Hand-over note: visit to an inertial navigation repair depot

The customer recalibrates navigation units after repair. They need a two-axis rotary test stand: a round table that spins, on a head that tilts about a horizontal axis. It holds attitudes for accelerometer checks and constant rates for gyro checks. They and similar depots would take about 30 a year.

**Unit under test**
- Up to 10 kg, 300 mm across and 180 mm high.
- Table 320 mm across, true within 0.03 mm. Existing fixtures use M6 screws, eight each on 175, 225 and 275 mm circles, and a 50 mm centring spigot.
- 30 electrical lines of 2 A must reach the unit at all times.

**Motion**
- Both axes turn without end, in either direction.
- Tilt: 300 deg/s and 100 deg/s². Spin: 500 deg/s and 200 deg/s².
- Position within 10 arc seconds, repeatable within 5, wobble no more than 5, on both axes.
- For loading and transport, an operator must be able to hold each axis at one known angle without power.
- If power fails, a unit that was set up properly must not swing down.

**Site**
- Clean laboratory, 15 to 30 °C. Technicians walk past, so no moving cables outside.
- It stands on a pier whose top is 450 x 600 mm, with M16 anchors on 340 x 480 mm.
- Room along the tilt axis: 800 mm, including anything an operator swings out.
- The hoist and pier allow 110 kg for the complete stand.
- Amplifiers and controller sit in the customer's rack, which supplies 48 V for the motors and 24 V for the rest.

**Money**
They compare us with refurbished stands. We need a works cost of €25,000 or less, without the rack.

They service their own equipment, and want to change an electrical part without cutting wires.

**Design reasoning**

## What the arc seconds demand

Five arc seconds is 24 µrad, and that sets the structure. Strength doesn't: the swinging parts, unit and balance weights come to about 66 kg, or 320 N per side.

| Load case | Working | Need | Available |
|---|---|---|---|
| Tilt, full unit, not balanced | 100 N x 0.192 m, plus at most 3 N m to accelerate | 22 N m | 28 rated, 60 peak |
| Spin, full unit | at most 0.39 kg m² x 3.5 rad/s² | 1.4 N m | 8 rated, 22 peak |
| Tilt motor back-EMF at 300 deg/s | 28 N m / 7 A x 5.24 rad/s | 21 V | 48 V |
| Spin motor back-EMF at 500 deg/s | 8 N m / 4.5 A x 8.73 rad/s | 16 V | 48 V |

The 0.192 m is the table face, 102 mm from the tilt axis, plus half the unit's height.

## Where the unit sits

| Choice | For | Against |
|---|---|---|
| Cradle with the unit centred on the tilt axis | the unit itself hardly needs balancing | the spindle with its motor and can, about 300 mm in all, hangs under a table face 90 mm below the axis, so the axis must stand over 390 mm above the plinth |
| Head between two uprights, table above the axis | compact, stiff, short arms | the unit needs a counterweight |

I take the second. The unit's far corner sweeps √(282² + 150²) = 319.4 mm, and the axis is only 319 mm above the plinth. A 175 mm opening in the plinth lets the corner dip in, 11 mm clear of the edge. The uprights are 340 mm apart, 10 mm clear of the table on each side. Both gaps can crush a hand, so the stand needs a floor-standing guard whose door opens only at rest and bars any start while open; its fit in the 800 mm has to be worked out.

Steel discs on four studs under the head balance the unit: three of 12 mm and six of 3 mm. All of them give 8.9 kg x 0.221 m against 10 kg x 0.192 m. That is only 2% in hand, with the unit's centre taken at half its height and no fixture counted. A higher centre or a heavy fixture needs more discs on longer studs, and a fixture 13 mm thick would bring a 180 mm unit into the plinth. The buyer must tell us the units' centres and the fixtures' weight and thickness before release. A thin disc is a step of about 1 N m. Out of use, the whole set hangs on one upright, on the same studs.

## Turning without backlash

On a worm wheel of 100 mm radius, 10 arc seconds is 5 µm at the teeth. Backlash and tooth error would use that up at each reversal. Both axes therefore get frameless torque motors on their shafts: 190 x 45 mm for tilt, 150 x 25 mm for spin.

A 26-bit optical ring of 100 mm measures each axis. Its ground pilot and its hub's bore each have 0.02 mm of play, so the ring can sit 20 µm off centre, which one read head sees as 83 arc seconds (0.02 / 50 mm). The controller must map this error against a mirror polygon. A second read head would cancel most of it, but costs more.

## Keeping both axes true

All three bearing positions use the same back-to-back pair, 60 x 95 x 18 mm, class P4.

- **Tilt:** the pairs' centres are 389 mm apart, so 5 arc seconds allows 9 µm between them. The yoke's two bores are honed in line. One pair is clamped. The other floats 1 mm each way; a head 20 K warmer than the yoke grows only 308 mm x 23e-6 x 20 = 0.14 mm.
- **Spin:** side by side, the bearings would have centres 18 mm apart, and 5 arc seconds would be 0.4 µm. Spacers of 42 mm bring this to 60 mm and 1.5 µm. It is still the tightest point of the design. P4 allows each inner ring 4 µm of runout, so this pair must be picked for less and set with the high points in line.

Steel cartridges hold the tilt bearings, because an aluminium bore would loosen as it warms.

## A one-piece yoke and a head that fits in it

Bolted uprights would need realigning after each disturbance, so the yoke is one piece. Milled from solid, it would start as 0.40 x 0.54 x 0.51 m of aluminium, about 295 kg, and its hollows would have to be milled some 300 mm deep. The cost aim settles on a sand casting. Iron would weigh 2.7 times as much and break the 110 kg limit.

A head with fixed shafts couldn't enter this yoke. The trunnions are separate, and pass in from outside through 116 mm bores.

## Materials and processes at 30 a year

| Pieces | Material | Process and what it asks |
|---|---|---|
| Yoke | aluminium A356, T6 | sand casting; 18 mm walls, hollows open to the floor for the cores; milled and honed |
| Head housing | 6061-T6 | milled from a block; no pattern to pay for |
| Trunnions, spindle | 42CrMo4 | turned and ground; reliefs for the wheel |
| Cartridges, spindle sleeve, bearing caps, spacers, hubs, lock bush | C45 | turned; bearing seats, spacer ends and hub bores ground |
| Table | 6061-T6 | milled from plate with eight ribs, then lapped |
| Covers, can and its cap, encoder and read head plates, stator clamp, socket boss | 6061-T6 | turned, then milled or drilled |
| Panels, junction plates, table cover | 5052-H32 | laser-cut flat |
| Balance discs | S235 | laser-cut |
| Lock guides; bolts and handles | stainless 304; 420 | milled; turned and hardened |
| Duct grommet | EPDM | laser-cut sheet |

Bought: motors, bearings, locknuts, encoders, slip rings, connectors, lock sensors, lifting eyes, level and fasteners.

## Holding an axis by hand

A 12 mm spring-loaded bolt locks each axis, thrown by half a turn of a ball handle. The tilt bolt must survive a motor started by mistake: 60 N m at 18 mm radius is 3.3 kN. That gives 29 MPa in shear and, 12 mm from the guide, about 240 MPa in bending. Hardened 420 steel, which yields above 1,000 MPa, carries this. The guide's front dowel takes more: about 3.3 kN x 76 / 50 = 5.0 kN, or 180 MPa in shear, with bending across the 2 mm shim on top. The dowels drawn are unhardened; they must become hardened ones, and their size and seats have to be worked out.

Neither axis has a brake. The balanced head should stay where it stops, and this saves two units. An off-centre unit may still swing, so each axis needs a spring-applied brake: tilt's for 30 N m, half as much again as a full unit without discs, with a hand release for trimming and locking; spin's for 2 N m, twice what 10 mm off centre gives, which a hand can still turn. The spin one needs two more slip ring ways; its room in the can and the head's balance with it have to be worked out.

## Thirty lines through two endless joints

The unit's lines run from a socket on the table, along a groove in a rib and down the hollow spindle to a 30-way slip ring. In the can below the head they join the spin motor, encoder and lock leads. All pass through one arm to a 48-way slip ring inside the idle trunnion: four ways of 15 A, and 44 of 2 A for 30 user, 9 encoder, 3 lock and 2 thermistor lines. From there they drop inside the uprights to two rear panels. The four panel sockets have different shell sizes, so they can't be crossed.

## Assembly and service

1. Build the spindle unit and fit it in the head with its motor, encoder and slip ring.
2. Hold the head between the uprights. Insert the trunnions, then the cartridges with their bearings.
3. Fit the tilt motor on one side, and the encoder and slip ring on the other.
4. Plug the leads; then close the can, covers and panels.
5. Lower the table onto its pilot, dowel and floating connector.
6. Check balance, phase the motors and map the encoders.

Keyed plugs at both ends of the slip rings let them come out without cutting a wire.

## Check against the brief

The model below doesn't have the changes asked for here yet; guard, brakes, socket, lock dowels and lighter yoke hold up its release.

| Target | Verdict |
|---|---|
| 10 kg, 300 x 180 mm unit | Partly missed. The sweep clears by 11 mm without a fixture, but the table socket stands 17 mm high between radii 110 and 156 mm, and its plug higher. A foot wider than 220 mm needs a notch, or a spacer that uses up height. The 23 mm between table and arms is too low for this round pair, so a flat one, like the slip rings' plugs, must go under the table; its fit and the lead's way up past the unit have to be worked out |
| 320 mm table, fixture holes and recess | Partly missed: round fixtures for the 225 and 275 mm circles need that notch or spacer too |
| Table true within 0.03 mm | To be tested after lapping |
| 30 lines of 2 A | Met by the contacts' ratings; heating with all 30 loaded is to be tested |
| Endless motion | Met: both axes have slip rings and no stops, and the bare unit's sweep is clear |
| Speeds and accelerations | Met on torque, with voltage in hand; to be tested |
| 10, 5 and 5 arc seconds | To be tested, over 15 to 30 °C; spin wobble and encoder mapping are the risks |
| Hold by hand | Met at one angle per axis. Elsewhere the bolt may shut into air, and its sensor only tells that it is drawn; there the brakes must hold |
| No swing on power failure | Not met until the brakes are in. Up to half a disc step, about 0.5 N m, is left to friction. A unit whose centre lies 10 mm beside the spindle's axis adds 1 N m, which the discs can't balance |
| No moving cables outside | Met, but for the unit's own short lead to the table socket, which turns with the table |
| Pier and anchors | Met: base 400 x 540 mm, holes on 340 x 480 mm |
| 800 mm along the tilt axis | Met by the stand as drawn: 686 mm at rest, 725 mm as the lock handle swings. With the guard and the tilt brake it has to be worked out |
| 110 kg | Missed as delivered: about 112 kg with the balance discs, 103 kg without; both estimates. The yoke must lose over 2 kg plus the brakes' weight and a reserve for the casting's scatter; its stiffness then has to be worked out |
| Rack supply, 48 V and 24 V | Met for motors and lock sensors. An interface board makes the encoders' 5 V from the 24 V; it is to be tested |
| Wires uncut in service | Met for the slip rings, lock sensors, read heads, interface board and panel sockets, by plugs or crimp contacts that click out. The bonded motor stators are not a depot job; will the buyer send the stand back to us for them? |
| €25,000 | Not costed. The cast yoke, shared bearings and cartridges, and single read heads serve it; brakes and guard must be priced in |

design.py (build123d, millimetres) builds the pieces and their assembly, and ends with product, the parts list, where each made piece names the folder of its shop programs. Its other words: bodies: what moves as one, the first standing still; joins: how the copies of a body hold; joints: a tree, each at 0 in the pose drawn; after: joints that move first; holds_by: the pair that keeps a setting, or hand, or load; followers: pushed along until they touch; springs: their two ends; cables: drawn only; order: each copy with the way it comes from, and how far; show: about six seconds of the product at work; pushed: stays until it is moved on; carries: the load of its use; yearly: how many are made in a year; spec: the ratings, loads, sizes and flows of such a product; turn: leaves its place by turning; drives: what moves each axis; tools: tool points with their payload; tolerances: datums, sizes and fits that matter, by piece. Part 1 of 4:

FILE: design.py
"""Two-axis position and rate table for calibrating inertial systems: 10 kg on a 320 mm table, both axes direct-driven and endless."""
from collections import namedtuple
from math import cos, radians, sin, tan

from build123d import *


# ---------------------------------------------------------------- axes and pose
AXIS_HEIGHT = 386
TILT = 43
EYE_TURNS = (90, 35, 90, 0)  # where each lifting eye seats

# ---------------------------------------------------------------- shop standards
PITCH = {2: 0.4, 3: 0.5, 4: 0.7, 5: 0.8, 6: 1, 8: 1.25, 12: 1.75}
CLEARANCE = {3: 3.4, 4: 4.5, 5: 5.5, 6: 6.6, 8: 9}
COUNTERBORE = {3: 6, 4: 7.5, 5: 10, 6: 11, 8: 14}
SCREW_HEAD = {3: (5.5, 2.5), 4: (7, 3), 5: (8.5, 4), 6: (10, 5), 8: (13, 6)}  # ISO 4762: head and key
LEAD = 0.5  # lead-in chamfer
PILOT_PLAY, GROUND_PLAY = 0.04, 0.02  # of turned pilots, and of ground ones
NIP = 0.7  # a bearing cap's flange stands off by this, so that its spigot bears on the narrowest matched pair
OCTAGON = 22.5  # start of the rings of eight screws

# ---------------------------------------------------------------- yoke
PLATE_X, PLATE_Y, PLATE_T, PLATE_R = 400, 540, 18, 30
ANCHOR_X, ANCHOR_Y, ANCHOR_D = 340, 480, 20
PLINTH_TOP, PLINTH_BOW, OPENING_D = 67, 201, 175
UPRIGHT_W, UPRIGHT_T, UPRIGHT_ROOT_R = 240, 100, 8
OUTER = PLATE_Y / 2  # places along the tilt axis count from its middle
INNER = OUTER - UPRIGHT_T
SHOULDER = UPRIGHT_W / 2 * tan(radians(OCTAGON))
LEVEL_X, LEVEL_D, LEVEL_T = -168, 30, 8
EYE_Z = 275
DIMPLE_R, DIMPLE_D, DIMPLE_T = 100, 7, 1.5  # in the idle upright's inner face
WALL, CORE_R, CORE_EDGE_R = 18, 12, 4  # cast walls, ribs and their corners
EYE_BOSS, EYE_BOSS_Z = 28, 258
TUNNEL_X, TUNNEL_W, TUNNEL_H = 120, 30, 28  # cable way through the ribs
CHAMBER_D, CHAMBER_FLOOR = 185, 200  # motor and encoder chambers
DUCT_W, DUCT_T = 60, 16  # from each chamber down into its upright
DUCT_MID = CHAMBER_FLOOR + DUCT_T / 2
DUCT_CABLES = {"spin lock": (-19, 3), "spin motor": (-10, 6), "user": (1, 6.5), "spin encoder": (11, 4.5), "tilt encoder": (20, 4.5)}  # place across the idle duct and diameter
GROMMET_R, GROMMET_T, GROMMET_SQUEEZE, GROMMET_SLIT = 103, 4, 1.5, 0.6
COVER_SEAT_D, COVER_SEAT_T = 218, 3
COVER_SEAT = OUTER - COVER_SEAT_T
WINDOW_W, WINDOW_H, WINDOW_Z = 56, 120, 160  # behind the panels
SPOT_T = 2  # depth of the machined seats of eyes and panels

# ---------------------------------------------------------------- bearings and shafts
BEARING_D, BEARING_OD, BEARING_B, BEARING_BALL, BEARING_BALLS = 60, 95, 18, 10, 18  # 7012
JOURNAL_D = BEARING_D + 0.01  # k5
ABUT_D, LIP_D = 70, 86  # what touches the inner and the outer ring
HUB_SEAT_D, SHAFT_BORE, SHAFT_PILOT_D = 56, 25, 50
HUB_SEAT = HUB_SEAT_D - GROUND_PLAY
TRUNNION_PILOT, SPINDLE_PILOT = SHAFT_PILOT_D + 0.02, SHAFT_PILOT_D - GROUND_PLAY
NUT_D, NUT_PITCH, NUT_OD, NUT_B = 55, 2, 75, 11  # DIN 981 KM11
NUT_SLOT_W, NUT_SLOT_T, NUT_SLOT_ANGLE = 7, 3, 45
WASHER_FLAT_D, WASHER_OD, WASHER_T, WASHER_TEETH, TAB_R = 67, 81, 1.5, 17, 25  # DIN 5406 MB11
RELIEF_W, RELIEF_D, WHEEL_RELIEF, PILOT_RELIEF = 4, 52, 3, 1.5
KEY_W, KEY_H, KEY_L, KEY_DEEP, KEYWAY_TOP = 16, 10, 36, 6, 32.3  # DIN 6885 A
TAB_SLOT_W, TAB_SLOT_DEEP = 8, 4  # takes the washer's tab, and runs on under an encoder hub for its key
ENCODER_KEY_H, ENCODER_KEY_L, ENCODER_KEYWAY_TOP = 7, 25, 31.3  # DIN 6885 A
ENCODER_KEY_ROOM = 1  # between the key's end and the tab washer
DOWEL_D, DOWEL_L = 6, 20
ARM_END = 154
TRUNNION_FLANGE_D, TRUNNION_FLANGE_T, TRUNNION_PCD, TRUNNION_PILOT_T = 104, 14, 86, 6
DRIVE_BEARINGS, FLOAT = 176, 1
IDLE_BEARINGS = DRIVE_BEARINGS + FLOAT
CARTRIDGE_D, CARTRIDGE_FLANGE_D, CARTRIDGE_FLANGE_T, CARTRIDGE_PCD = 116, 150, 12, 133
CAP_D, CAP_T, CAP_SPIGOT, CAP_PCD = 114, 6, 4, 105
CARTRIDGE_END = DRIVE_BEARINGS + 2 * BEARING_B + CAP_SPIGOT

# ---------------------------------------------------------------- motors
Motor = namedtuple("Motor", "od stack overhang gap_d bore slots poles")
TILT_MOTOR = Motor(190, 45, 9, 152, 128, 48, 44)
SPIN_MOTOR = Motor(150, 25, 7.5, 116, 98, 36, 42)
AIR_GAP, STATOR_RIM, MAGNET_OVERHANG, STATOR_PLAY = 0.6, 3, 2, 0.1  # both stators are bonded in this play
STACK_SCATTER = 1  # the tilt clamp's flange and the read head plate stand this far clear, since a stack varies by a lamination
TILT_CLAMP_D, TILT_CLAMP_T, TILT_CLAMP_SPIGOT, TILT_CLAMP_PCD = 210, 6, 3, 201
TILT_STATOR = COVER_SEAT - TILT_CLAMP_SPIGOT - TILT_MOTOR.stack
TILT_ROTOR_END = TILT_STATOR + TILT_MOTOR.stack + MAGNET_OVERHANG
ROTOR_PCD, ROTOR_FLANGE_D, ROTOR_FLANGE_T, ROTOR_PILOT_T = 137, 146, 6, 6
TILT_HUB = DRIVE_BEARINGS + 2 * BEARING_B
TILT_HUB_L = TILT_ROTOR_END + ROTOR_FLANGE_T - TILT_HUB
TILT_HUB_BOSS_D = 78
SENSOR_WAY_D = 6  # for the tilt lock's cable, past the stator

# ---------------------------------------------------------------- encoders and slip rings
RING_OD, RING_ID, RING_T, RING_PCD = 100, 80, 10, 90  # the controller maps what eccentricity the pilot leaves
ENCODER_HUB_L, ENCODER_FLANGE_D, ENCODER_FLANGE_T = 28, 96, 6
ENCODER_PLATE_T, ENCODER_RECESS_D, ENCODER_PLATE_FLOOR = 8, 114, 3.5  # the recess takes the hub's flange and the plate's screws
ENCODER_FACE = CARTRIDGE_END + ENCODER_PLATE_T
READER_L, READER_W, READER_T, READER_GAP, READER_PITCH, READER_R = 36, 17, 17, 0.8, 18, 63
ENCODER_HUB_SUNK = ENCODER_FACE - IDLE_BEARINGS - 2 * BEARING_B  # each hub begins so far under its read head's seat
RING_SEAT = ENCODER_HUB_SUNK + (READER_T - RING_T) / 2  # the ring's track runs before the middle of the read head
ENCODER_BOSS_L = RING_SEAT - ENCODER_FLANGE_T
Capsule = namedtuple("Capsule", "d length")  # a slip ring that lies in its shaft's bore
TILT_CAPSULE, SPIN_CAPSULE = Capsule(32, 96), Capsule(24, 64)
SLIP_FLANGE_D, SLIP_FLANGE_T, SLIP_PCD, SLIP_GAP, SLIP_TAB_T = 52, 8, 43, 1, 2
SLIP_WALL, SLIP_NECK_D, SLIP_HUB_D, SLIP_HUB_T = 4, 14, 24, 10
SHAFT_MOUTH, SHAFT_MOUTH_T = 1, 5  # so much wider than the bore; centres a slip ring or the lock hub
STOP_R, STOP_D, STOP_L, STOP_THREAD, STOP_THREAD_L, STOP_HEAD_D, STOP_HEAD_T = 66, 5, 45, 4, 8, 9, 4  # shoulder screw

# ---------------------------------------------------------------- plugs at both ends of each slip ring and behind the locks
Link = namedtuple("Link", "width ways place lane")  # place on a junction plate, and lane in the head's bundle
LINKS = {"spin lock": Link(10, "3 ways of 3 A", -21, -9), "spin motor": Link(20, "4 ways of 15 A and 2 of 3 A", -7, -4), "user": Link(26, "31 ways of 3 A", 7, 2.5), "spin encoder": Link(14, "9 ways of 3 A", 21, 8.5)}
LINK_T, LINK_EAR, LINK_EAR_T, LINK_NOSE, LINK_SOCKET_H, LINK_PLUG_H, LINK_FLOAT = 8, 7, 2.5, 4, 12, 8, 0.5
JACKPOST_L, JACKPOST_STUD_L = LINK_SOCKET_H + LINK_PLUG_H - 2 * LINK_EAR_T, 6
LINK_SCREW_D, LINK_SCREW_L, LINK_THREAD, LINK_THREAD_L, LINK_HEAD_D, LINK_HEAD_T = 3, 3, 2, 4, 5, 2  # shoulder screws, on which the table's plug and its socket float into line
PILLAR_L, PILLAR_AF, PILLAR_STUD_L, PILLAR_SPOTS = 40, 7, 8, [(-38, -52), (38, -52)]
JUNCTION_W, JUNCTION_T, JUNCTION_EDGE, JUNCTION_R, JUNCTION_Y = 90, 4, -44, 91, -68
JUNCTION_SLOT_L, JUNCTION_SLOT_W = 60, 9  # the sockets pass through it edgewise

# ---------------------------------------------------------------- covers
COVER_D, COVER_EDGE_R, COVER_ROOT_R, COVER_PCD, COVER_CORNER_R = 224, 5, 3, 240, 8
COVER_BORE = 212
DRIVE_FACE, DRIVE_FLANGE_T, DRIVE_WALL = 327, 18, 12
IDLE_FACE, IDLE_FLANGE_T, IDLE_WALL = 333, 15, 5
COVER_SINK = 5.5
COVER_HOLE_D, ARC_R, ARC_W, ARC_DEEP, ARC_EDGE_R = 52, 39.5, 15, 8, 1.5

# ---------------------------------------------------------------- head; places along the spindle count up from the tilt axis
HEAD_D, HEAD_TOP, HEAD_BOTTOM = 230, 54, -86
ARM_BOTTOM, ARM_TAPER = -70, 26
ARM_BORE = 44
PAD_X, PAD_W, PAD_BOTTOM = 128, 48, -38
PAD_ROOT_R = 9
POCKET_D, POCKET_PCD, POCKET_FLOOR = 40, 168, -28
POCKET_ANGLES = range(90, 271, 45)  # the other side stays solid, and balances the lock
HEAD_RECESS_D, GALLERY_D, GALLERY_ROOF = 206, 172, -26  # a gallery round the motor opens into the pockets, for leads and their plugs
SLEEVE_FLANGE_D, SLEEVE_TOP = 220, 68
SLEEVE_PCD, LABYRINTH_D, LABYRINTH_FLOOR = 202, 122, 56
SPIN_BEARINGS, SPACER_L = 52, 42
SPIN_BEARINGS_END = SPIN_BEARINGS - 2 * BEARING_B - SPACER_L
SLEEVE_END = SPIN_BEARINGS_END - CAP_SPIGOT
SPIN_STATOR = -45
SPIN_STATOR_END = SPIN_STATOR - SPIN_MOTOR.stack
WINDING_ROOM = 2
READER_PLATE_T, READER_PLATE_PILOT_T, READER_PLATE_PCD, READER_PLATE_BORE, LEAD_ANGLE = 13, 4, 160, 98, 215
LEAD_SLOT_L, LEAD_SLOT_W, LEAD_SLOT_ANGLE = 36, 12, 205  # passes the spin motor's plug
HEAD_RECESS_FLOOR = SPIN_STATOR_END - STACK_SCATTER - READER_PLATE_PILOT_T
SPIN_FACE = HEAD_RECESS_FLOOR - READER_PLATE_T
SPIN_HUB_END = SPIN_FACE + ENCODER_HUB_SUNK
SPIN_HUB_L = SPIN_BEARINGS_END - SPIN_HUB_END
SPIN_HUB_COLLAR_D, SPIN_HUB_WAIST_D, SPIN_HUB_LAND = 104, 72, 7  # the rotor is bonded on two lands
SPINDLE_FLANGE_D, SPINDLE_FLANGE_T, SPINDLE_PCD, SPINDLE_PILOT_T = 120, 19, 100, 5
SPINDLE_MOUTH_D = 44  # holds the socket that the table's plug enters
CAN_D, CAN_L, CAN_FLANGE_T, CAN_PCD = 208, 98, 6, 220
CAN_BORE, CAN_LIP_D, CAN_LIP_T, CAN_SPIGOT = 202, 184, 12, 3
CAN_CAP_T, CAN_CAP_PCD, CAN_BOSS_D, CAN_BOSS_T, WEIGHT_PCD = 7, 196, 164, 3, 148
CAN_HOLLOW_D, CAN_CAP_WALL = 136, 3

# ---------------------------------------------------------------- trim set
# The empty head is in balance within 0.5 N m, less than its bearings and slip ring drag.
# For a payload, discs go on four studs in the can cap's boss until the head stays where it is put:
# all of them, 8.9 kg at 221 mm, offset 10 kg at 192 mm, and a thin one is a step of about 1 N m. Out of use, the set hangs on the idle upright.
WEIGHT_T, WEIGHTS, TRIM_T, TRIMS = 12, 3, 3, 6
STUD_D, STUD_L, STUD_SUNK, STUD_CAP_T, STOW_Z = 5, 75, 12, 9, 150

# ---------------------------------------------------------------- table
TABLE_D, TABLE_T, TABLE_UNDER = 320, 25, 77
TABLE_RIM, TABLE_CHAMFER, RIB_W, RIBS = 8, 2, 18, 8
SECTOR_ANGLE, SECTOR_R, SECTOR_T, SECTOR_SCREW_R = 135, 151, 2, (84, 143)  # the cover over one pocket and its two ribs
PAYLOAD_H = 180
TABLE_HUB_D, TABLE_POCKET_T, TABLE_POCKET_R = 150, 9, 8
PAYLOAD_PCDS, PAYLOAD_THREAD_L, PAYLOAD_PILOT_D, PAYLOAD_PILOT_T = (175, 225, 275), 10, 50, 4
GROOVE_W, GROOVE_T, GROOVE_RISE = 8, 14, (123, 136)  # for the user's lines
SPINDLE_MOUTH_T = LINK_SOCKET_H + LINK_FLOAT + LINK_PLUG_H - GROOVE_T
BOSS_D, BOSS_T, BOSS_R, BOSS_ANGLE = 46, 17, 133, 225
BOSS_PCD, BOSS_PILOT_D, BOSS_PILOT_T = 38, 31, 3
USER_THREAD, USER_PITCH, USER_FLANGE_D, USER_FLANGE_T, USER_L = 25, 1.5, 29, 4, 13  # table socket
BUSH_D, BUSH_L, BUSH_PILOT_D, BUSH_PILOT_T, BUSH_FLOOR = 20, 21, 12, 4, 2

# ---------------------------------------------------------------- locks; the guide's y runs with the bolt, from its front end
GUIDE_L, GUIDE_W, GUIDE_H, GUIDE_CHAMFER = 77, 28, 24, 3
FOOT_W, FOOT_L, FOOT_T, FOOT_R, SHIM_T = 46, 70, 5, 4, 2  # shims are picked to bring each bolt in line with its hole
FOOT_SCREWS = [(x, y) for y in (-14, -69) for x in (-18.5, 18.5)]
FOOT_DOWELS, FOOT_DOWEL_T = [(9, -14), (-9, -64)], 12  # they carry the motor's peak torque against a shut lock
GUIDE_DOWEL_T, DOWEL_SLOT_RUN = DOWEL_L - FOOT_DOWEL_T - SHIM_T + 0.5, 0.5  # the rear dowel has so much room each way in its slot
BOLT_D, BOLT_Z, BOLT_NOSE, BOLT_STROKE = 12, 12, 4, 11
BOLT_PLAY, BOLT_TAIL, BOLT_SPIGOT_D, BOLT_SPIGOT_L, BOLT_FLAT = 0.04, 14, 7.8, 4, 5
SLOT_W, SLOT_OPEN, SLOT_RAMPS = 8, -41.5, ((-12, 7), (-2, 14))  # the ramps of the slot's front and rear wall; the front one is the cam, and rises at 30 degrees
NOTCH_T, NOTCH_W, NOTCH_ANGLE, NOTCH_R = 1.5, 7.2, 40, 1.6  # a V at each end of the cam keeps the bolt open or shut
HANDLE_D, HANDLE_R, HANDLE_BALL = 7, 43, 15
HANDLE_THREAD, HANDLE_STUD_L = 5, 9
HANDLE_Y = SLOT_OPEN + (SLOT_W - HANDLE_D) / 2 + NOTCH_T
BOLT_L = BOLT_NOSE - HANDLE_Y + BOLT_TAIL
SPRING_OD, SPRING_WIRE, SPRING_FREE, SPRING_COILS = 10, 0.9, 56, 14  # 18 N open and 12 N shut
SPRING_L = GUIDE_L + BOLT_NOSE - BOLT_L
END_PLATE_T, END_SCREW_X, END_SCREW_Y = 2, 9.5, 7.5
SENSOR_D, SENSOR_PITCH, SENSOR_L, SENSOR_Y, SENSOR_GAP, SENSOR_HOLE_D = 5, 0.5, 25, -50.5, 0.5, 16  # the hole passes the sensor's plug
TILT_LOCK_R, SPIN_LOCK_Z = 30, 48  # front ends of the two guides
BOLT_RISE = SHIM_T + BOLT_Z
LOCK_HUB_D, LOCK_HUB_PCD, LOCK_DOWEL_D, LOCK_DOWEL_L = 50, 39, 4, 16
TONGUE_W, TONGUE_H, TONGUE_FRONT, TONGUE_BACK, TONGUE_HOLE_T = 22, 24, 21, 13, 12
TONGUE_EDGE_R, TONGUE_BACK_R = 2, 4

# ---------------------------------------------------------------- panels and board
PANEL_W, PANEL_H, PANEL_T, PANEL_R = 84, 148, 3, 8
PANEL_SCREWS = [(x, y) for x in (-35, 35) for y in (-60, 0, 60)]
SOCKETS = [(0, 32), (0, -28)]
Shell = namedtuple("Shell", "insert d flange pitch flange_t front amps rings")
SHELLS = {  # MIL-DTL-26482, in four shell sizes, so that no plug fits another's socket
    "Tilt motor socket": Shell("18-8", 28.6, 33.3, 27, 1.6, 11.4, 23, ((16, 7), (0, 1))),
    "Spin motor socket": Shell("16-8", 25.4, 31, 24.6, 1.6, 11.4, 13, ((13, 7), (0, 1))),
    "User socket": Shell("20-41", 31.8, 36.5, 29.4, 2.4, 14.3, 7.5, ((21, 20), (14, 14), (7, 6), (0, 1))),
    "Rack socket": Shell("14-19", 22.2, 28.6, 23, 1.6, 11.4, 7.5, ((13, 12), (6.5, 6), (0, 1))),
}
SOCKET_TAIL, SOCKET_PLAY = 14, 0.5
BUTTON_D, BUTTON_H = 5.7, 1.65  # ISO 7380 M3: low enough to lie under a plug's bayonet ring
BOARD_W, BOARD_H, BOARD_T, BOARD_R, BOARD_HOLE_D = 50, 62, 1.6, 2, 3.2
BOARD_HOLES = [(x, y) for x in (-20.5, 20.5) for y in (-26.5, 26.5)]
BOARD_PLUGS = {"rack": (0, -25.5), "tilt encoder": (-11, -14), "spin encoder": (11, -14), "tilt lock": (-8, 25.5), "spin lock": (8, 25.5)}
PLUG_H = 8
STANDOFF_L, STANDOFF_AF, STANDOFF_THREAD_L = 40, 5.5, 8
EYE_D, EYE_L, EYE_COLLAR_D, EYE_COLLAR_T, EYE_OUTER, EYE_INNER, EYE_H = 12, 20.5, 30, 10, 54, 30, 53  # DIN 580 M12

# ================================================================ helpers
UP = (Align.CENTER, Align.CENTER, Align.MIN)
DOWN = (Align.CENTER, Align.CENTER, Align.MAX)
Holes = namedtuple("Holes", "kind size face spots depth sink through pitch", defaults=(0, False, 0))


def tapped(size, face, spots, depth, through=False, pitch=0):
    return Holes("tap", size, face, spots, depth, 0, through, pitch or PITCH[size])


def screwed(size, face, spots, depth, sink=0):
    """Clearance holes, counterbored by sink."""
    return Holes("screw", size, face, spots, depth, sink, True)


def drilled(size, face, spots, depth, through=True):
    return Holes("drill", size, face, spots, depth, 0, through)


def reamed(size, face, spots, depth, through=False):
    return Holes("ream", size, face, spots, depth, 0, through)


def drilled_depth(holes):
    """A blind hole is drilled on past its thread or its reamed length."""
    return holes.depth + (0 if holes.through else {"tap": 2.5 * holes.pitch, "ream": 1}.get(holes.kind, 0))


def drill_size(holes):
    return {"tap": holes.size - holes.pitch, "screw": CLEARANCE.get(holes.size), "drill": holes.size, "ream": holes.size - 0.2}[holes.kind]


def drill(table):
    """Sinks a table of holes into the part that is being built."""
    for holes in table.values():
        steps = [(CLEARANCE[holes.size] if holes.kind == "screw" else holes.size, holes.depth + 0.5 * holes.through)]
        if drilled_depth(holes) > holes.depth:
            steps.append((drill_size(holes), drilled_depth(holes)))
        if holes.sink:
            steps.append((COUNTERBORE[holes.size], holes.sink))
        with Locations(*(holes.face * Pos(*spot) for spot in holes.spots)):
            for d, depth in steps:
                Cylinder(d / 2, depth, align=DOWN, mode=Mode.SUBTRACT)


def polar(r, angle):
    return r * cos(radians(angle)), r * sin(radians(angle))


def ring(pcd, count, start=0):
    return [polar(pcd / 2, start + 360 * k / count) for k in range(count)]


def top(z):
    return Plane.XY.offset(z)


def under(z):
    return Plane((0, 0, z), x_dir=(1, 0, 0), z_dir=(0, 0, -1))


def side(way, at=0, z=0):
    """The upright plane that faces along way, its y pointing up."""
    return Plane(Vector(way) * at + Vector(0, 0, z), x_dir=Vector(0, 0, 1).cross(Vector(way)), z_dir=way)


def contour(turned):
    """A turned piece is (outside, inside): two lists of (diameter, z, corner) with z rising. corner is a chamfer, or a radius if negative.
    Gives the closed outline as (r, z, centre of the arc that ends there)."""
    rows = [(Vector(p[0] / 2, p[1]), p[2] if len(p) > 2 else 0) for p in (*turned[0], *reversed(turned[1]))]
    points = []
    for k, (at, corner) in enumerate(rows):
        back, on = ((rows[(k + step) % len(rows)][0] - at).normalized() * abs(corner) for step in (-1, 1))
        points.append(((at + back).X, (at + back).Y, None))
        if corner:
            points.append(((at + on).X, (at + on).Y, tuple(at + back + on)[:2] if corner < 0 else None))
    return points


def half_section(turned):
    points, edges = contour(turned), []
    for (r0, z0, _), (r1, z1, centre) in zip(points, points[1:] + points[:1]):
        a, b = Vector(r0, 0, z0), Vector(r1, 0, z1)
        if centre:
            c = Vector(centre[0], 0, centre[1])
            edges.append(Edge.make_three_point_arc(a, c + (a + b - c * 2).normalized() * (a - c).length, b))
        elif (a - b).length > 1e-6:
            edges.append(Edge.make_line(a, b))
    return Face(Wire(edges))


def through(d, start, end, lead=LEAD):
    return [(d, start, lead), (d, end, lead)]


def solid(start, end):
    return [(0, start), (0, end)]


def turned_piece(turned, holes=None):
    with BuildPart() as piece:
        revolve(half_section(turned), Axis.Z)
        drill(holes or {})
    return piece.part


# ================================================================ yoke
NEAR, FAR = side((0, -1, 0), 0, AXIS_HEIGHT), side((0, 1, 0), 0, AXIS_HEIGHT)
UPRIGHT_MID = OUTER - UPRIGHT_T / 2
PANEL_SEAT = side((1, 0, 0), UPRIGHT_W / 2 - SPOT_T, WINDOW_Z)
EYE_SEATS = [side((way, 0, 0), UPRIGHT_W / 2 - SPOT_T, EYE_Z) for way in (-1, 1)]
BOTH_UPRIGHTS = [(-UPRIGHT_MID, 0), (UPRIGHT_MID, 0)]
SENSOR_WAY, CARTRIDGE_DOWEL = [(0, -TILT_CLAMP_PCD / 2)], [polar(CARTRIDGE_PCD / 2, 45)]
STOW, WEIGHT_STUDS = side((0, 1, 0), OUTER, STOW_Z), ring(WEIGHT_PCD, 4, OCTAGON)
YOKE_HOLES = {
    "anchors": drilled(ANCHOR_D, under(0), [(x * ANCHOR_X / 2, y * ANCHOR_Y / 2) for x in (-1, 1) for y in (-1, 1)], PLATE_T),
    "drive cartridge": tapped(6, NEAR.offset(CHAMBER_FLOOR), ring(CARTRIDGE_PCD, 8, OCTAGON), 14),
    "idle cartridge": tapped(6, FAR.offset(CHAMBER_FLOOR), ring(CARTRIDGE_PCD, 8, OCTAGON), 14),
    "drive dowel": reamed(DOWEL_D, NEAR.offset(CHAMBER_FLOOR), CARTRIDGE_DOWEL, DOWEL_L / 2),
    "idle dowel": reamed(DOWEL_D, FAR.offset(CHAMBER_FLOOR), CARTRIDGE_DOWEL, DOWEL_L / 2),
    "trim set": tapped(STUD_D, STOW, WEIGHT_STUDS, STUD_SUNK + 1),
    "drive cover": tapped(5, NEAR.offset(OUTER), ring(COVER_PCD, 8, OCTAGON), 14),
    "idle cover": tapped(5, FAR.offset(OUTER), ring(COVER_PCD, 8, OCTAGON), 14),
    "stator clamp": tapped(4, NEAR.offset(COVER_SEAT), ring(TILT_CLAMP_PCD, 8, OCTAGON), 12),
    "sensor cable": drilled(SENSOR_WAY_D, NEAR.offset(COVER_SEAT), SENSOR_WAY, COVER_SEAT - CHAMBER_FLOOR - DUCT_T),
    "front eyes": tapped(EYE_D, EYE_SEATS[0], BOTH_UPRIGHTS, EYE_BOSS - SPOT_T, True),
    "rear eyes": tapped(EYE_D, EYE_SEATS[1], BOTH_UPRIGHTS, EYE_BOSS - SPOT_T, True),
    "panels": tapped(4, PANEL_SEAT, [(x + mid, y) for mid, _ in BOTH_UPRIGHTS for x, y in PANEL_SCREWS], 9),
}


def plinth_plan():
    with BuildSketch() as plan:
        with BuildLine():
            for way in (-1, 1):
                ThreePointArc((way * UPRIGHT_W / 2, -OUTER), (way * PLINTH_BOW, 0), (way * UPRIGHT_W / 2, OUTER))
                Line((-UPRIGHT_W / 2, way * OUTER), (UPRIGHT_W / 2, way * OUTER))
        make_face()
    return plan.sketch


def upright_front():
    half, crown = UPRIGHT_W / 2, AXIS_HEIGHT + UPRIGHT_W / 2
    with BuildSketch() as front:
        Polygon((half, 0), (half, AXIS_HEIGHT + SHOULDER), (SHOULDER, crown), (-SHOULDER, crown), (-half, AXIS_HEIGHT + SHOULDER), (-half, 0), align=None)
    return front.sketch


def yoke_dimple():
    with BuildPart() as dimple:
        with Locations(FAR.offset(INNER) * Pos(*polar(DIMPLE_R, 45))):
            Cone(DIMPLE_D / 2, DIMPLE_D / 2 - DIMPLE_T, DIMPLE_T, align=UP)
    return dimple.part


def yoke_roots():
    """The blends between the plinth and the uprights' inner faces."""
    with BuildPart() as roots:
        with BuildSketch(side((1, 0, 0), -UPRIGHT_W / 2, PLINTH_TOP)):
            Rectangle(2 * INNER, UPRIGHT_ROOT_R, align=(Align.CENTER, Align.MIN))
            with Locations((0, 2 * UPRIGHT_ROOT_R)):
                RectangleRounded(2 * INNER, 4 * UPRIGHT_ROOT_R, UPRIGHT_ROOT_R, mode=Mode.SUBTRACT)
        extrude(amount=UPRIGHT_W)
    return roots.part


def yoke_skin():
    dimple, roots = yoke_dimple(), yoke_roots()
    with BuildPart() as skin:
        extrude(plinth_plan(), PLINTH_TOP, dir=(0, 0, 1))
        Box(PLATE_X, PLATE_Y, PLINTH_TOP, align=UP, mode=Mode.INTERSECT)
        with BuildSketch():
            RectangleRounded(PLATE_X, PLATE_Y, PLATE_R)
        extrude(amount=PLATE_T)
        with BuildSketch(side((0, -1, 0), INNER), side((0, 1, 0), INNER)):
            add(upright_front())
        extrude(amount=UPRIGHT_T)
        add(roots)
        add(dimple, mode=Mode.SUBTRACT)
    return skin.part


def upright_hollow():
    """It narrows where the eyes screw in, and ends under the chamber's wall."""
    room, boss = UPRIGHT_W / 2 - WALL, UPRIGHT_W / 2 - EYE_BOSS
    with BuildPart() as hollow:
        with BuildSketch() as section:
            Polygon((room, PLATE_T), (room, EYE_BOSS_Z - EYE_BOSS), (boss, EYE_BOSS_Z), (boss, AXIS_HEIGHT), (-boss, AXIS_HEIGHT), (-boss, EYE_BOSS_Z), (-room, EYE_BOSS_Z - EYE_BOSS), (-room, PLATE_T), align=None)
            with Locations((0, AXIS_HEIGHT)):
                Circle(TILT_MOTOR.od / 2 + WALL, mode=Mode.SUBTRACT)
            fillet(section.vertices(), CORE_R / 2)
        extrude(amount=UPRIGHT_T - 2 * WALL)
        fillet(hollow.edges().filter_by(Plane.XY), CORE_EDGE_R)
    return hollow.part


def yoke_hollow(below=0):
    """The rooms under the plinth and in the uprights, open to the floor."""
    room, shaft = UPRIGHT_W / 2 - WALL, upright_hollow()
    with BuildPart() as hollow:
        with BuildSketch(top(-below)) as bays:
            add(plinth_plan())
            offset(amount=-WALL)
            Circle(OPENING_D / 2 + WALL, mode=Mode.SUBTRACT)
            Rectangle(PLATE_X, WALL, mode=Mode.SUBTRACT)
            Rectangle(WALL, 2 * INNER, mode=Mode.SUBTRACT)
            with Locations((0, -INNER - WALL / 2), (0, INNER + WALL / 2)):
                Rectangle(PLATE_X, WALL, mode=Mode.SUBTRACT)
            fillet(bays.vertices(), CORE_R)
        extrude(amount=below + PLINTH_TOP - WALL)
        fillet(hollow.edges().group_by(Axis.Z)[-1], CORE_EDGE_R)
        with Locations(side((0, -1, 0), INNER + WALL), side((0, 1, 0), INNER + WALL)):
            add(shaft)
        with BuildSketch(*(side((0, -1, 0), y - WALL, -below) for y in (-INNER - WALL / 2, 0, INNER + WALL / 2))):
            with Locations((TUNNEL_X, 0)):
                Rectangle(TUNNEL_W, below + TUNNEL_H, align=(Align.CENTER, Align.MIN))
        extrude(amount=2 * WALL)
        with BuildSketch(top(AXIS_HEIGHT - TILT_MOTOR.od / 2 - 2 * WALL)):
            with Locations((0, -DUCT_MID), (0, DUCT_MID)):
                RectangleRounded(DUCT_W, DUCT_T, CORE_EDGE_R)
        extrude(amount=3 * WALL)
        with BuildSketch(side((1, 0, 0), room - 1, WINDOW_Z)):
            with Locations(*BOTH_UPRIGHTS):
                RectangleRounded(WINDOW_W, WINDOW_H, CORE_R / 2)
        extrude(amount=WALL + 1 + below)
    return hollow.part


CHAMBER_STEPS = [(COVER_SEAT_D, COVER_SEAT), (TILT_MOTOR.od + STATOR_PLAY, TILT_STATOR), (CHAMBER_D, CHAMBER_FLOOR), (CARTRIDGE_D, INNER)]
LEVEL_SEAT_D, EYE_SEAT_D, PANEL_PLAY = LEVEL_D + 0.3, EYE_COLLAR_D + 2, 1


def panel_seat_plan():
    with BuildSketch() as plan:
        with Locations(*BOTH_UPRIGHTS):
            RectangleRounded(PANEL_W + 2 * PANEL_PLAY, PANEL_H + 2 * PANEL_PLAY, PANEL_R + PANEL_PLAY)
    return plan.sketch


def make_yoke():
    skin, hollow = yoke_skin(), yoke_hollow()
    with BuildPart() as yoke:
        add(skin)
        add(hollow, mode=Mode.SUBTRACT)
        Cylinder(OPENING_D / 2, PLINTH_TOP, align=UP, mode=Mode.SUBTRACT)
        for d, floor in CHAMBER_STEPS:
            with Locations(NEAR.offset(floor), FAR.offset(floor)):
                Cylinder(d / 2, OUTER - floor, align=UP, mode=Mode.SUBTRACT)
        for d, mouth in ((COVER_SEAT_D, OUTER), (TILT_MOTOR.od + STATOR_PLAY, COVER_SEAT), (CARTRIDGE_D, CHAMBER_FLOOR)):
            with Locations(NEAR.offset(mouth), FAR.offset(mouth)):
                Cone(d / 2 - LEAD, d / 2 + LEAD, 2 * LEAD, align=DOWN, mode=Mode.SUBTRACT)
        with Locations((LEVEL_X, 0, PLINTH_TOP)):
            Cylinder(LEVEL_SEAT_D / 2, LEVEL_T, align=DOWN, mode=Mode.SUBTRACT)
        with BuildSketch(*EYE_SEATS):
            with Locations(*BOTH_UPRIGHTS):
                Circle(EYE_SEAT_D / 2)
        with BuildSketch(PANEL_SEAT):
            add(panel_seat_plan())
        extrude(amount=SPOT_T, mode=Mode.SUBTRACT)
        drill(YOKE_HOLES)
    return yoke.part


# ================================================================ covers
def cover_turned(face, flange, wall, hole):
    high, blank = face - OUTER, UPRIGHT_W / cos(radians(OCTAGON))
    spigot = COVER_SEAT_D - 0.2
    outside = [(spigot, -COVER_SEAT_T + 0.5, LEAD), (spigot, 0), (blank, 0), (blank, flange), (COVER_D, flange, -COVER_ROOT_R), (COVER_D, high, -COVER_EDGE_R)]
    inside = [(COVER_BORE, -COVER_SEAT_T + 0.5, LEAD), (COVER_BORE, high - wall, -2)]
    return outside, inside + (through(hole, high - wall, high) if hole else solid(high - wall, high))


DRIVE_COVER = cover_turned(DRIVE_FACE, DRIVE_FLANGE_T, DRIVE_WALL, COVER_HOLE_D)
IDLE_COVER = cover_turned(IDLE_FACE, IDLE_FLANGE_T, IDLE_WALL, 0)
DRIVE_COVER_HOLES = {
    "flange": screwed(5, top(DRIVE_FLANGE_T), ring(COVER_PCD, 8, OCTAGON), DRIVE_FLANGE_T, COVER_SINK),
    "lock": tapped(4, top(DRIVE_FACE - OUTER), [(x, y - TILT_LOCK_R) for x, y in FOOT_SCREWS], DRIVE_WALL, True),
    "lock dowels": reamed(DOWEL_D, top(DRIVE_FACE - OUTER), [(x, y - TILT_LOCK_R) for x, y in FOOT_DOWELS], DRIVE_WALL, True),
    "sensor": drilled(SENSOR_HOLE_D, top(DRIVE_FACE - OUTER), [(0, SENSOR_Y - TILT_LOCK_R)], DRIVE_WALL),
}
IDLE_COVER_HOLES = {"flange": screwed(5, top(IDLE_FLANGE_T), ring(COVER_PCD, 8, OCTAGON), IDLE_FLANGE_T, COVER_SINK)}


def cover_plan():
    with BuildSketch() as plan:
        RegularPolygon(UPRIGHT_W / 2, 8, major_radius=False, rotation=OCTAGON)
        fillet(plan.vertices(), COVER_CORNER_R)
    return plan.sketch


def make_drive_cover():
    with BuildPart() as cover:
        revolve(half_section(DRIVE_COVER), Axis.Z)
        extrude(cover_plan(), UPRIGHT_T, both=True, mode=Mode.INTERSECT)
        with BuildSketch(top(DRIVE_FACE - OUTER)):
            with BuildLine(mode=Mode.PRIVATE):
                arc = CenterArc((0, 0), ARC_R, 0, 180)
            SlotArc(arc, ARC_W)
        extrude(amount=-ARC_DEEP, mode=Mode.SUBTRACT)
        fillet(cover.edges(Select.LAST).group_by(Axis.Z)[-1], ARC_EDGE_R)
        drill(DRIVE_COVER_HOLES)
    return cover.part


def make_idle_cover():
    with BuildPart() as cover:
        revolve(half_section(IDLE_COVER), Axis.Z)
        extrude(cover_plan(), UPRIGHT_T, both=True, mode=Mode.INTERSECT)
        drill(IDLE_COVER_HOLES)
    return cover.part


# ================================================================ shafts
def shaft_outside(pilot, pilot_t, flange_d, flange_t, shoulder, bearings, nut, end):
    """Pilot, flange, bearing journal, hub seat and locknut thread; z = 0 is the flange's face."""
    return [(pilot, -pilot_t, LEAD), (pilot, -PILOT_RELIEF), (pilot - 1, -PILOT_RELIEF), (pilot - 1, 0), (flange_d, 0, LEAD), (flange_d, flange_t, LEAD), (ABUT_D, flange_t), (ABUT_D, shoulder),
            (BEARING_D - 1, shoulder), (BEARING_D - 1, shoulder + WHEEL_RELIEF), (JOURNAL_D, shoulder + WHEEL_RELIEF), (JOURNAL_D, shoulder + bearings - 1, LEAD),
            (HUB_SEAT, shoulder + bearings - 1), (HUB_SEAT, nut - 1 - RELIEF_W), (RELIEF_D, nut - 1 - RELIEF_W), (RELIEF_D, nut - 1), (NUT_D, nut - 1), (NUT_D, end, 1.3)]


def shaft_mouth(bore, end):
    return [(bore, end - SHAFT_MOUTH_T), (bore + SHAFT_MOUTH, end - SHAFT_MOUTH_T), (bore + SHAFT_MOUTH, end, LEAD)]


def link_ears(name, at=(0, 0), turn=0):
    return [(at[0] + x, at[1] + y) for x, y in ring(LINKS[name].width + LINK_EAR, 2, turn)]


DRIVE_NUT = TILT_HUB + TILT_HUB_L
IDLE_NUT = IDLE_BEARINGS + 2 * BEARING_B + ENCODER_HUB_L
SPIN_NUT = SPIN_HUB_END - ENCODER_HUB_L
THREAD_L, IDLE_BORE = WASHER_T + NUT_B + 2.5, TILT_CAPSULE.d + 1
DRIVE_END, IDLE_END, SPINDLE_END = DRIVE_FACE - DRIVE_WALL, IDLE_NUT + THREAD_L, SPIN_NUT - THREAD_L
DRIVE_L, IDLE_L, SPINDLE_L = DRIVE_END - ARM_END, IDLE_END - ARM_END, TABLE_UNDER - SPINDLE_END
TRUNNION_FLANGE = (TRUNNION_PILOT, TRUNNION_PILOT_T, TRUNNION_FLANGE_D, TRUNNION_FLANGE_T)
DRIVE_TRUNNION = (shaft_outside(*TRUNNION_FLANGE, DRIVE_BEARINGS - ARM_END, 2 * BEARING_B, DRIVE_NUT - ARM_END, DRIVE_NUT + THREAD_L - ARM_END)
                  + [(LOCK_HUB_D, DRIVE_NUT + THREAD_L - ARM_END), (LOCK_HUB_D, DRIVE_L, LEAD)],
                  [(SHAFT_BORE, -TRUNNION_PILOT_T, 1), *shaft_mouth(SHAFT_BORE, DRIVE_L)])
IDLE_TRUNNION = (shaft_outside(*TRUNNION_FLANGE, IDLE_BEARINGS - ARM_END, 2 * BEARING_B, IDLE_NUT - ARM_END, IDLE_L),
                 [(IDLE_BORE, -TRUNNION_PILOT_T, 1), *shaft_mouth(IDLE_BORE, IDLE_L)])
SPINDLE = (shaft_outside(SPINDLE_PILOT, SPINDLE_PILOT_T, SPINDLE_FLANGE_D, SPINDLE_FLANGE_T, TABLE_UNDER - SPIN_BEARINGS, SPIN_BEARINGS - SPIN_BEARINGS_END, TABLE_UNDER - SPIN_NUT, SPINDLE_L),
           [(SPINDLE_MOUTH_D, -SPINDLE_PILOT_T, LEAD), (SPINDLE_MOUTH_D, SPINDLE_MOUTH_T), (SHAFT_BORE, SPINDLE_MOUTH_T, LEAD), *shaft_mouth(SHAFT_BORE, SPINDLE_L)])
DRIVE_KEY = TILT_HUB + TILT_HUB_L / 2 - ARM_END
SPINDLE_KEY = TABLE_UNDER - SPIN_BEARINGS_END + SPIN_HUB_L / 2
DRIVE_TAB_SLOT = DRIVE_NUT - ARM_END - TAB_SLOT_W  # where the slots begin; each runs out at its shaft's end
IDLE_TAB_SLOT, SPINDLE_TAB_SLOT = (nut - ENCODER_KEY_L - ENCODER_KEY_ROOM for nut in (IDLE_NUT - ARM_END, TABLE_UNDER - SPIN_NUT))
SLIP_SCREWS, TABLE_LINK_TURN = ring(SLIP_PCD, 4, OCTAGON), BOSS_ANGLE - 90
TRUNNION_SCREWS, TRUNNION_DOWEL = ring(TRUNNION_PCD, 8, OCTAGON), [polar(TRUNNION_PCD / 2, -45)]
LOCK_HUB_SCREWS = [polar(LOCK_HUB_PCD / 2, 90 + 60 * k) for k in range(-2, 3)]
TRUNNION_HOLES = {
    "flange": screwed(8, top(TRUNNION_FLANGE_T), TRUNNION_SCREWS, TRUNNION_FLANGE_T, 8),
    "dowel": reamed(DOWEL_D, top(TRUNNION_FLANGE_T), TRUNNION_DOWEL, TRUNNION_FLANGE_T, True),
}
DRIVE_TRUNNION_HOLES = {**TRUNNION_HOLES, "lock hub": tapped(4, top(DRIVE_L), LOCK_HUB_SCREWS, 10), "lock dowels": reamed(LOCK_DOWEL_D, top(DRIVE_L), ring(LOCK_HUB_PCD, 2), LOCK_DOWEL_L / 2)}
IDLE_TRUNNION_HOLES = {**TRUNNION_HOLES, "slip ring": tapped(3, top(IDLE_L), SLIP_SCREWS, 8)}
SPINDLE_HOLES = {
    "table": tapped(6, under(0), ring(SPINDLE_PCD, 8, OCTAGON), SPINDLE_FLANGE_T, True),
    "dowel": reamed(DOWEL_D, under(0), [(SPINDLE_PCD / 2, 0)], DOWEL_L / 2),
    "socket": tapped(LINK_THREAD, under(SPINDLE_MOUTH_T), link_ears("user", turn=TABLE_LINK_TURN), LINK_THREAD_L + 1),
    "slip ring": tapped(3, top(SPINDLE_L), SLIP_SCREWS, 8),
}


def key_floor(z, deep=KEY_DEEP):
    return side((1, 0, 0), HUB_SEAT_D / 2 - deep, z)


def keyed_shaft(turned, holes, tab_slot, key=None):
    run = turned[0][-1][1] + TAB_SLOT_W - tab_slot
    with BuildPart() as shaft:
        revolve(half_section(turned), Axis.Z)
        with BuildSketch(key_floor(tab_slot + run / 2, TAB_SLOT_DEEP)):
            SlotOverall(run, TAB_SLOT_W, rotation=90)
        if key:
            with BuildSketch(key_floor(key)):
                SlotOverall(KEY_L, KEY_W, rotation=90)
        extrude(amount=KEY_H, mode=Mode.SUBTRACT)
        drill(holes)
    return shaft.part


def make_drive_trunnion():
    return keyed_shaft(DRIVE_TRUNNION, DRIVE_TRUNNION_HOLES, DRIVE_TAB_SLOT, DRIVE_KEY)


def make_idle_trunnion():
    return keyed_shaft(IDLE_TRUNNION, IDLE_TRUNNION_HOLES, IDLE_TAB_SLOT)


def make_spindle():
    return keyed_shaft(SPINDLE, SPINDLE_HOLES, SPINDLE_TAB_SLOT, SPINDLE_KEY)


# ================================================================ bearing housings
def bearing_bore(start, lip, end):
    """The lip that stops the outer rings, a relief for the grinding wheel, and their seat."""
    return [(LIP_D, start, LEAD), (LIP_D, lip), (BEARING_OD + 1, lip), (BEARING_OD + 1, lip + WHEEL_RELIEF), (BEARING_OD, lip + WHEEL_RELIEF), (BEARING_OD, end, LEAD)]


CARTRIDGE_L, CARTRIDGE_SEAT, CARTRIDGE_PILOT = CARTRIDGE_END - INNER, CHAMBER_FLOOR - INNER, CARTRIDGE_D - GROUND_PLAY
CARTRIDGE_TOP = CARTRIDGE_SEAT + CARTRIDGE_FLANGE_T
CARTRIDGE = ([(CARTRIDGE_PILOT, 0, 1), (CARTRIDGE_PILOT, CARTRIDGE_SEAT - WHEEL_RELIEF), (CARTRIDGE_D - 1, CARTRIDGE_SEAT - WHEEL_RELIEF), (CARTRIDGE_D - 1, CARTRIDGE_SEAT),
              *through(CARTRIDGE_FLANGE_D, CARTRIDGE_SEAT, CARTRIDGE_TOP), (CARTRIDGE_D, CARTRIDGE_TOP), (CARTRIDGE_D, CARTRIDGE_L, LEAD)],
             bearing_bore(0, DRIVE_BEARINGS - INNER, CARTRIDGE_L))
CAP_SCREWS = ring(CAP_PCD, 6, 0)
CARTRIDGE_HOLES = {
    "flange": screwed(6, top(CARTRIDGE_TOP), ring(CARTRIDGE_PCD, 8, OCTAGON), CARTRIDGE_FLANGE_T, 6),
    "dowel": reamed(DOWEL_D, top(CARTRIDGE_TOP), CARTRIDGE_DOWEL, CARTRIDGE_FLANGE_T, True),
    "cap": tapped(4, top(CARTRIDGE_L), CAP_SCREWS, 9),
}
SLEEVE_L, SLEEVE_FLANGE_T, SLEEVE_PILOT = SLEEVE_TOP - SLEEVE_END, SLEEVE_TOP - HEAD_TOP, CARTRIDGE_D - PILOT_PLAY
SLEEVE = ([(SLEEVE_FLANGE_D, 0, 1), (SLEEVE_FLANGE_D, SLEEVE_FLANGE_T, LEAD), (CARTRIDGE_D - 1, SLEEVE_FLANGE_T), (CARTRIDGE_D - 1, SLEEVE_FLANGE_T + WHEEL_RELIEF), (SLEEVE_PILOT, SLEEVE_FLANGE_T + WHEEL_RELIEF), (SLEEVE_PILOT, SLEEVE_L, 1)],
          [(LABYRINTH_D, 0, LEAD), (LABYRINTH_D, SLEEVE_TOP - LABYRINTH_FLOOR), *bearing_bore(SLEEVE_TOP - LABYRINTH_FLOOR, SLEEVE_TOP - SPIN_BEARINGS, SLEEVE_L)])
SLEEVE_HOLES = {"flange": screwed(6, under(0), ring(SLEEVE_PCD, 8, OCTAGON), SLEEVE_FLANGE_T, 6.5), "cap": tapped(4, top(SLEEVE_L), CAP_SCREWS, 9)}


def cap_turned(d, thick, spigot):
    return [(BEARING_OD - 0.1, -spigot, LEAD), (BEARING_OD - 0.1, 0), *through(d, 0, thick)], through(LIP_D, -spigot, thick)


BEARING_CAP = cap_turned(CAP_D, CAP_T, CAP_SPIGOT + NIP)
BEARING_CAP_HOLES = {"flange": screwed(4, top(CAP_T), CAP_SCREWS, CAP_T)}
READER_SPOTS, STOP_SPOT = [(READER_R, -READER_PITCH / 2), (READER_R, READER_PITCH / 2)], [(-STOP_R, 0)]


def encoder_mounts(face):
    return {name: tapped(size, top(face), spots, ENCODER_PLATE_T, True) for name, size, spots in (("read head", 3, READER_SPOTS), ("slip ring stop", STOP_THREAD, STOP_SPOT), ("pillars", 4, PILLAR_SPOTS))}


ENCODER_SPIGOT = CAP_SPIGOT - 2 * FLOAT
ENCODER_PLATE = (cap_turned(CARTRIDGE_FLANGE_D, ENCODER_PLATE_T, ENCODER_SPIGOT)[0],
                 [*through(LIP_D, -ENCODER_SPIGOT, ENCODER_PLATE_FLOOR), (ENCODER_RECESS_D, ENCODER_PLATE_FLOOR), (ENCODER_RECESS_D, ENCODER_PLATE_T, LEAD)])
ENCODER_PLATE_HOLES = {"flange": screwed(4, top(ENCODER_PLATE_FLOOR), CAP_SCREWS, ENCODER_PLATE_FLOOR), **encoder_mounts(ENCODER_PLATE_T)}
INNER_SPACER = (through(ABUT_D, 0, SPACER_L), through(BEARING_D + 0.1, 0, SPACER_L))
OUTER_SPACER = (through(BEARING_OD - 0.1, 0, SPACER_L), through(LIP_D, 0, SPACER_L))


def make_bearing_cartridge():
    return turned_piece(CARTRIDGE, CARTRIDGE_HOLES)


def make_spindle_sleeve():
    return turned_piece(SLEEVE, SLEEVE_HOLES)

def make_bearing_cap():
    return turned_piece(BEARING_CAP, BEARING_CAP_HOLES)


def make_encoder_plate():
    return turned_piece(ENCODER_PLATE, ENCODER_PLATE_HOLES)


def make_inner_spacer():
    return turned_piece(INNER_SPACER)


def make_outer_spacer():
    return turned_piece(OUTER_SPACER)


# ================================================================ hubs, stator clamp and read head plate
ROTOR_SEAT = TILT_HUB_L - ROTOR_FLANGE_T
TILT_ROTOR_HUB = ([(ABUT_D, 0, LEAD), (ABUT_D, CAP_SPIGOT), (TILT_HUB_BOSS_D, CAP_SPIGOT, 1), (TILT_HUB_BOSS_D, ROTOR_SEAT - ROTOR_PILOT_T, -2), (TILT_MOTOR.bore - PILOT_PLAY, ROTOR_SEAT - ROTOR_PILOT_T, LEAD),
                   (TILT_MOTOR.bore - PILOT_PLAY, ROTOR_SEAT), *through(ROTOR_FLANGE_D, ROTOR_SEAT, TILT_HUB_L)], through(HUB_SEAT_D, 0, TILT_HUB_L))
TILT_ROTOR_HUB_HOLES = {"rotor": screwed(4, top(TILT_HUB_L), ring(ROTOR_PCD, 12, 15), ROTOR_FLANGE_T)}
SPIN_ROTOR_START = SPIN_BEARINGS_END - SPIN_STATOR - MAGNET_OVERHANG
SPIN_ROTOR_END = SPIN_ROTOR_START + SPIN_MOTOR.stack + 2 * MAGNET_OVERHANG
SPIN_WAIST = (SPIN_ROTOR_START + SPIN_HUB_LAND, SPIN_ROTOR_END - SPIN_HUB_LAND)
SPIN_ROTOR_HUB = ([(ABUT_D, 0, LEAD), (ABUT_D, CAP_SPIGOT), (TILT_HUB_BOSS_D, CAP_SPIGOT, 1), (TILT_HUB_BOSS_D, SPIN_ROTOR_START), (SPIN_MOTOR.bore - 0.05, SPIN_ROTOR_START, LEAD),
                   (SPIN_MOTOR.bore - 0.05, SPIN_WAIST[0]), *through(SPIN_HUB_WAIST_D, *SPIN_WAIST, 0), (SPIN_MOTOR.bore - 0.05, SPIN_WAIST[1]),
                   (SPIN_MOTOR.bore - 0.05, SPIN_ROTOR_END), *through(SPIN_HUB_COLLAR_D, SPIN_ROTOR_END, SPIN_HUB_L)], through(HUB_SEAT_D, 0, SPIN_HUB_L))
RING_TOP, RING_PILOT = RING_SEAT + RING_T, RING_ID - GROUND_PLAY
ENCODER_HUB = ([(ABUT_D, 0, LEAD), (ABUT_D, ENCODER_BOSS_L), *through(ENCODER_FLANGE_D, ENCODER_BOSS_L, RING_SEAT), (RING_ID - 1, RING_SEAT), (RING_ID - 1, RING_SEAT + PILOT_RELIEF),
                (RING_PILOT, RING_SEAT + PILOT_RELIEF), (RING_PILOT, RING_TOP, LEAD), (ABUT_D, RING_TOP), (ABUT_D, ENCODER_HUB_L, LEAD)], through(HUB_SEAT_D, 0, ENCODER_HUB_L))
ENCODER_HUB_HOLES = {"ring": tapped(3, top(RING_SEAT), ring(RING_PCD, 6), ENCODER_FLANGE_T, True)}
TILT_CLAMP_NOSE = -TILT_CLAMP_SPIGOT - STACK_SCATTER
TILT_CLAMP = ([(TILT_MOTOR.od - 0.1, TILT_CLAMP_NOSE, LEAD), (TILT_MOTOR.od - 0.1, 0), *through(TILT_CLAMP_D, 0, TILT_CLAMP_T)], through(CHAMBER_D, TILT_CLAMP_NOSE, TILT_CLAMP_T))
TILT_CLAMP_HOLES = {
    "flange": screwed(4, top(TILT_CLAMP_T), ring(TILT_CLAMP_PCD, 8, OCTAGON), TILT_CLAMP_T),
    "sensor cable": drilled(SENSOR_WAY_D, top(TILT_CLAMP_T), SENSOR_WAY, TILT_CLAMP_T),
    "sensor socket": tapped(3, top(TILT_CLAMP_T), link_ears("spin lock", SENSOR_WAY[0]), TILT_CLAMP_T, True),
}
# The spin axis's read head stands on a plate that is seated, piloted and dowelled on the head, and doesn't touch the stator.
SPIN_RIM_D, READER_PLATE_PILOT = SPIN_MOTOR.od - 2 * STATOR_RIM + 1, SPIN_MOTOR.od + STATOR_PLAY - PILOT_PLAY
READ_HEAD_PLATE = ([(READER_PLATE_PILOT, -READER_PLATE_PILOT_T, LEAD), (READER_PLATE_PILOT, 0), *through(GALLERY_D, 0, READER_PLATE_T)],
                   [(SPIN_RIM_D, -READER_PLATE_PILOT_T), (SPIN_RIM_D, READER_PLATE_T - ENCODER_PLATE_T), *through(READER_PLATE_BORE, READER_PLATE_T - ENCODER_PLATE_T, READER_PLATE_T)])
SPIN_LEAD, READER_PLATE_SCREWS, READER_PLATE_DOWEL = polar(READER_R, LEAD_ANGLE), ring(READER_PLATE_PCD, 8, OCTAGON), [(READER_PLATE_PCD / 2, 0)]
READ_HEAD_PLATE_HOLES = {
    "flange": screwed(4, top(READER_PLATE_T), READER_PLATE_SCREWS, READER_PLATE_T, 4),
    "dowel": reamed(LOCK_DOWEL_D, top(READER_PLATE_T), READER_PLATE_DOWEL, READER_PLATE_T, True),
    **encoder_mounts(READER_PLATE_T),
}
JUNCTION_PLATE_HOLES = {
    "pillars": screwed(4, top(JUNCTION_T), PILLAR_SPOTS, JUNCTION_T),
    "sockets": tapped(3, top(JUNCTION_T), [spot for name, link in LINKS.items() for spot in link_ears(name, (link.place, JUNCTION_Y), 90)], JUNCTION_T, True),
}


def keyed_hub(turned, holes, width=KEY_W, reach=KEYWAY_TOP):
    with BuildPart() as hub:
        revolve(half_section(turned), Axis.Z)
        Box(reach, width, turned[0][-1][1], align=(Align.MIN, Align.CENTER, Align.MIN), mode=Mode.SUBTRACT)
        drill(holes)
    return hub.part


def make_tilt_rotor_hub():
    return keyed_hub(TILT_ROTOR_HUB, TILT_ROTOR_HUB_HOLES)


def make_spin_rotor_hub():
    return keyed_hub(SPIN_ROTOR_HUB, {})


def make_encoder_hub():
    return keyed_hub(ENCODER_HUB, ENCODER_HUB_HOLES, TAB_SLOT_W, ENCODER_KEYWAY_TOP)


def make_tilt_stator_clamp():
    return turned_piece(TILT_CLAMP, TILT_CLAMP_HOLES)


def lead_slot_plan():
    with BuildSketch() as plan:
        with PolarLocations(READER_R, 1, LEAD_SLOT_ANGLE):
            SlotOverall(LEAD_SLOT_L, LEAD_SLOT_W, rotation=90)
    return plan.sketch


def make_read_head_plate():
    with BuildPart() as plate:
        revolve(half_section(READ_HEAD_PLATE), Axis.Z)
        extrude(lead_slot_plan(), READER_PLATE_T, dir=(0, 0, 1), mode=Mode.SUBTRACT)
        drill(READ_HEAD_PLATE_HOLES)
    return plate.part


def make_junction_plate():
    with BuildPart() as plate:
        with BuildSketch() as plan:
            Circle(JUNCTION_R)
            with Locations((0, JUNCTION_EDGE)):
                Rectangle(JUNCTION_W, JUNCTION_R, align=(Align.CENTER, Align.MAX), mode=Mode.INTERSECT)
            fillet(plan.vertices(), JUNCTION_T)
            with Locations((0, JUNCTION_Y)):
                SlotOverall(JUNCTION_SLOT_L, JUNCTION_SLOT_W, mode=Mode.SUBTRACT)
        extrude(amount=JUNCTION_T)
        drill(JUNCTION_PLATE_HOLES)
    return plate.part


# ================================================================ head
ARM_FACES = [side((0, way, 0), ARM_END) for way in (-1, 1)]
PAD_FACE = side((-1, 0, 0), PAD_X, SPIN_LOCK_Z)
HEAD_STEPS = [(HEAD_RECESS_D, HEAD_RECESS_FLOOR), (SPIN_MOTOR.od + STATOR_PLAY, SPIN_STATOR), (SPIN_RIM_D, SPIN_STATOR + SPIN_MOTOR.overhang + WINDING_ROOM)]
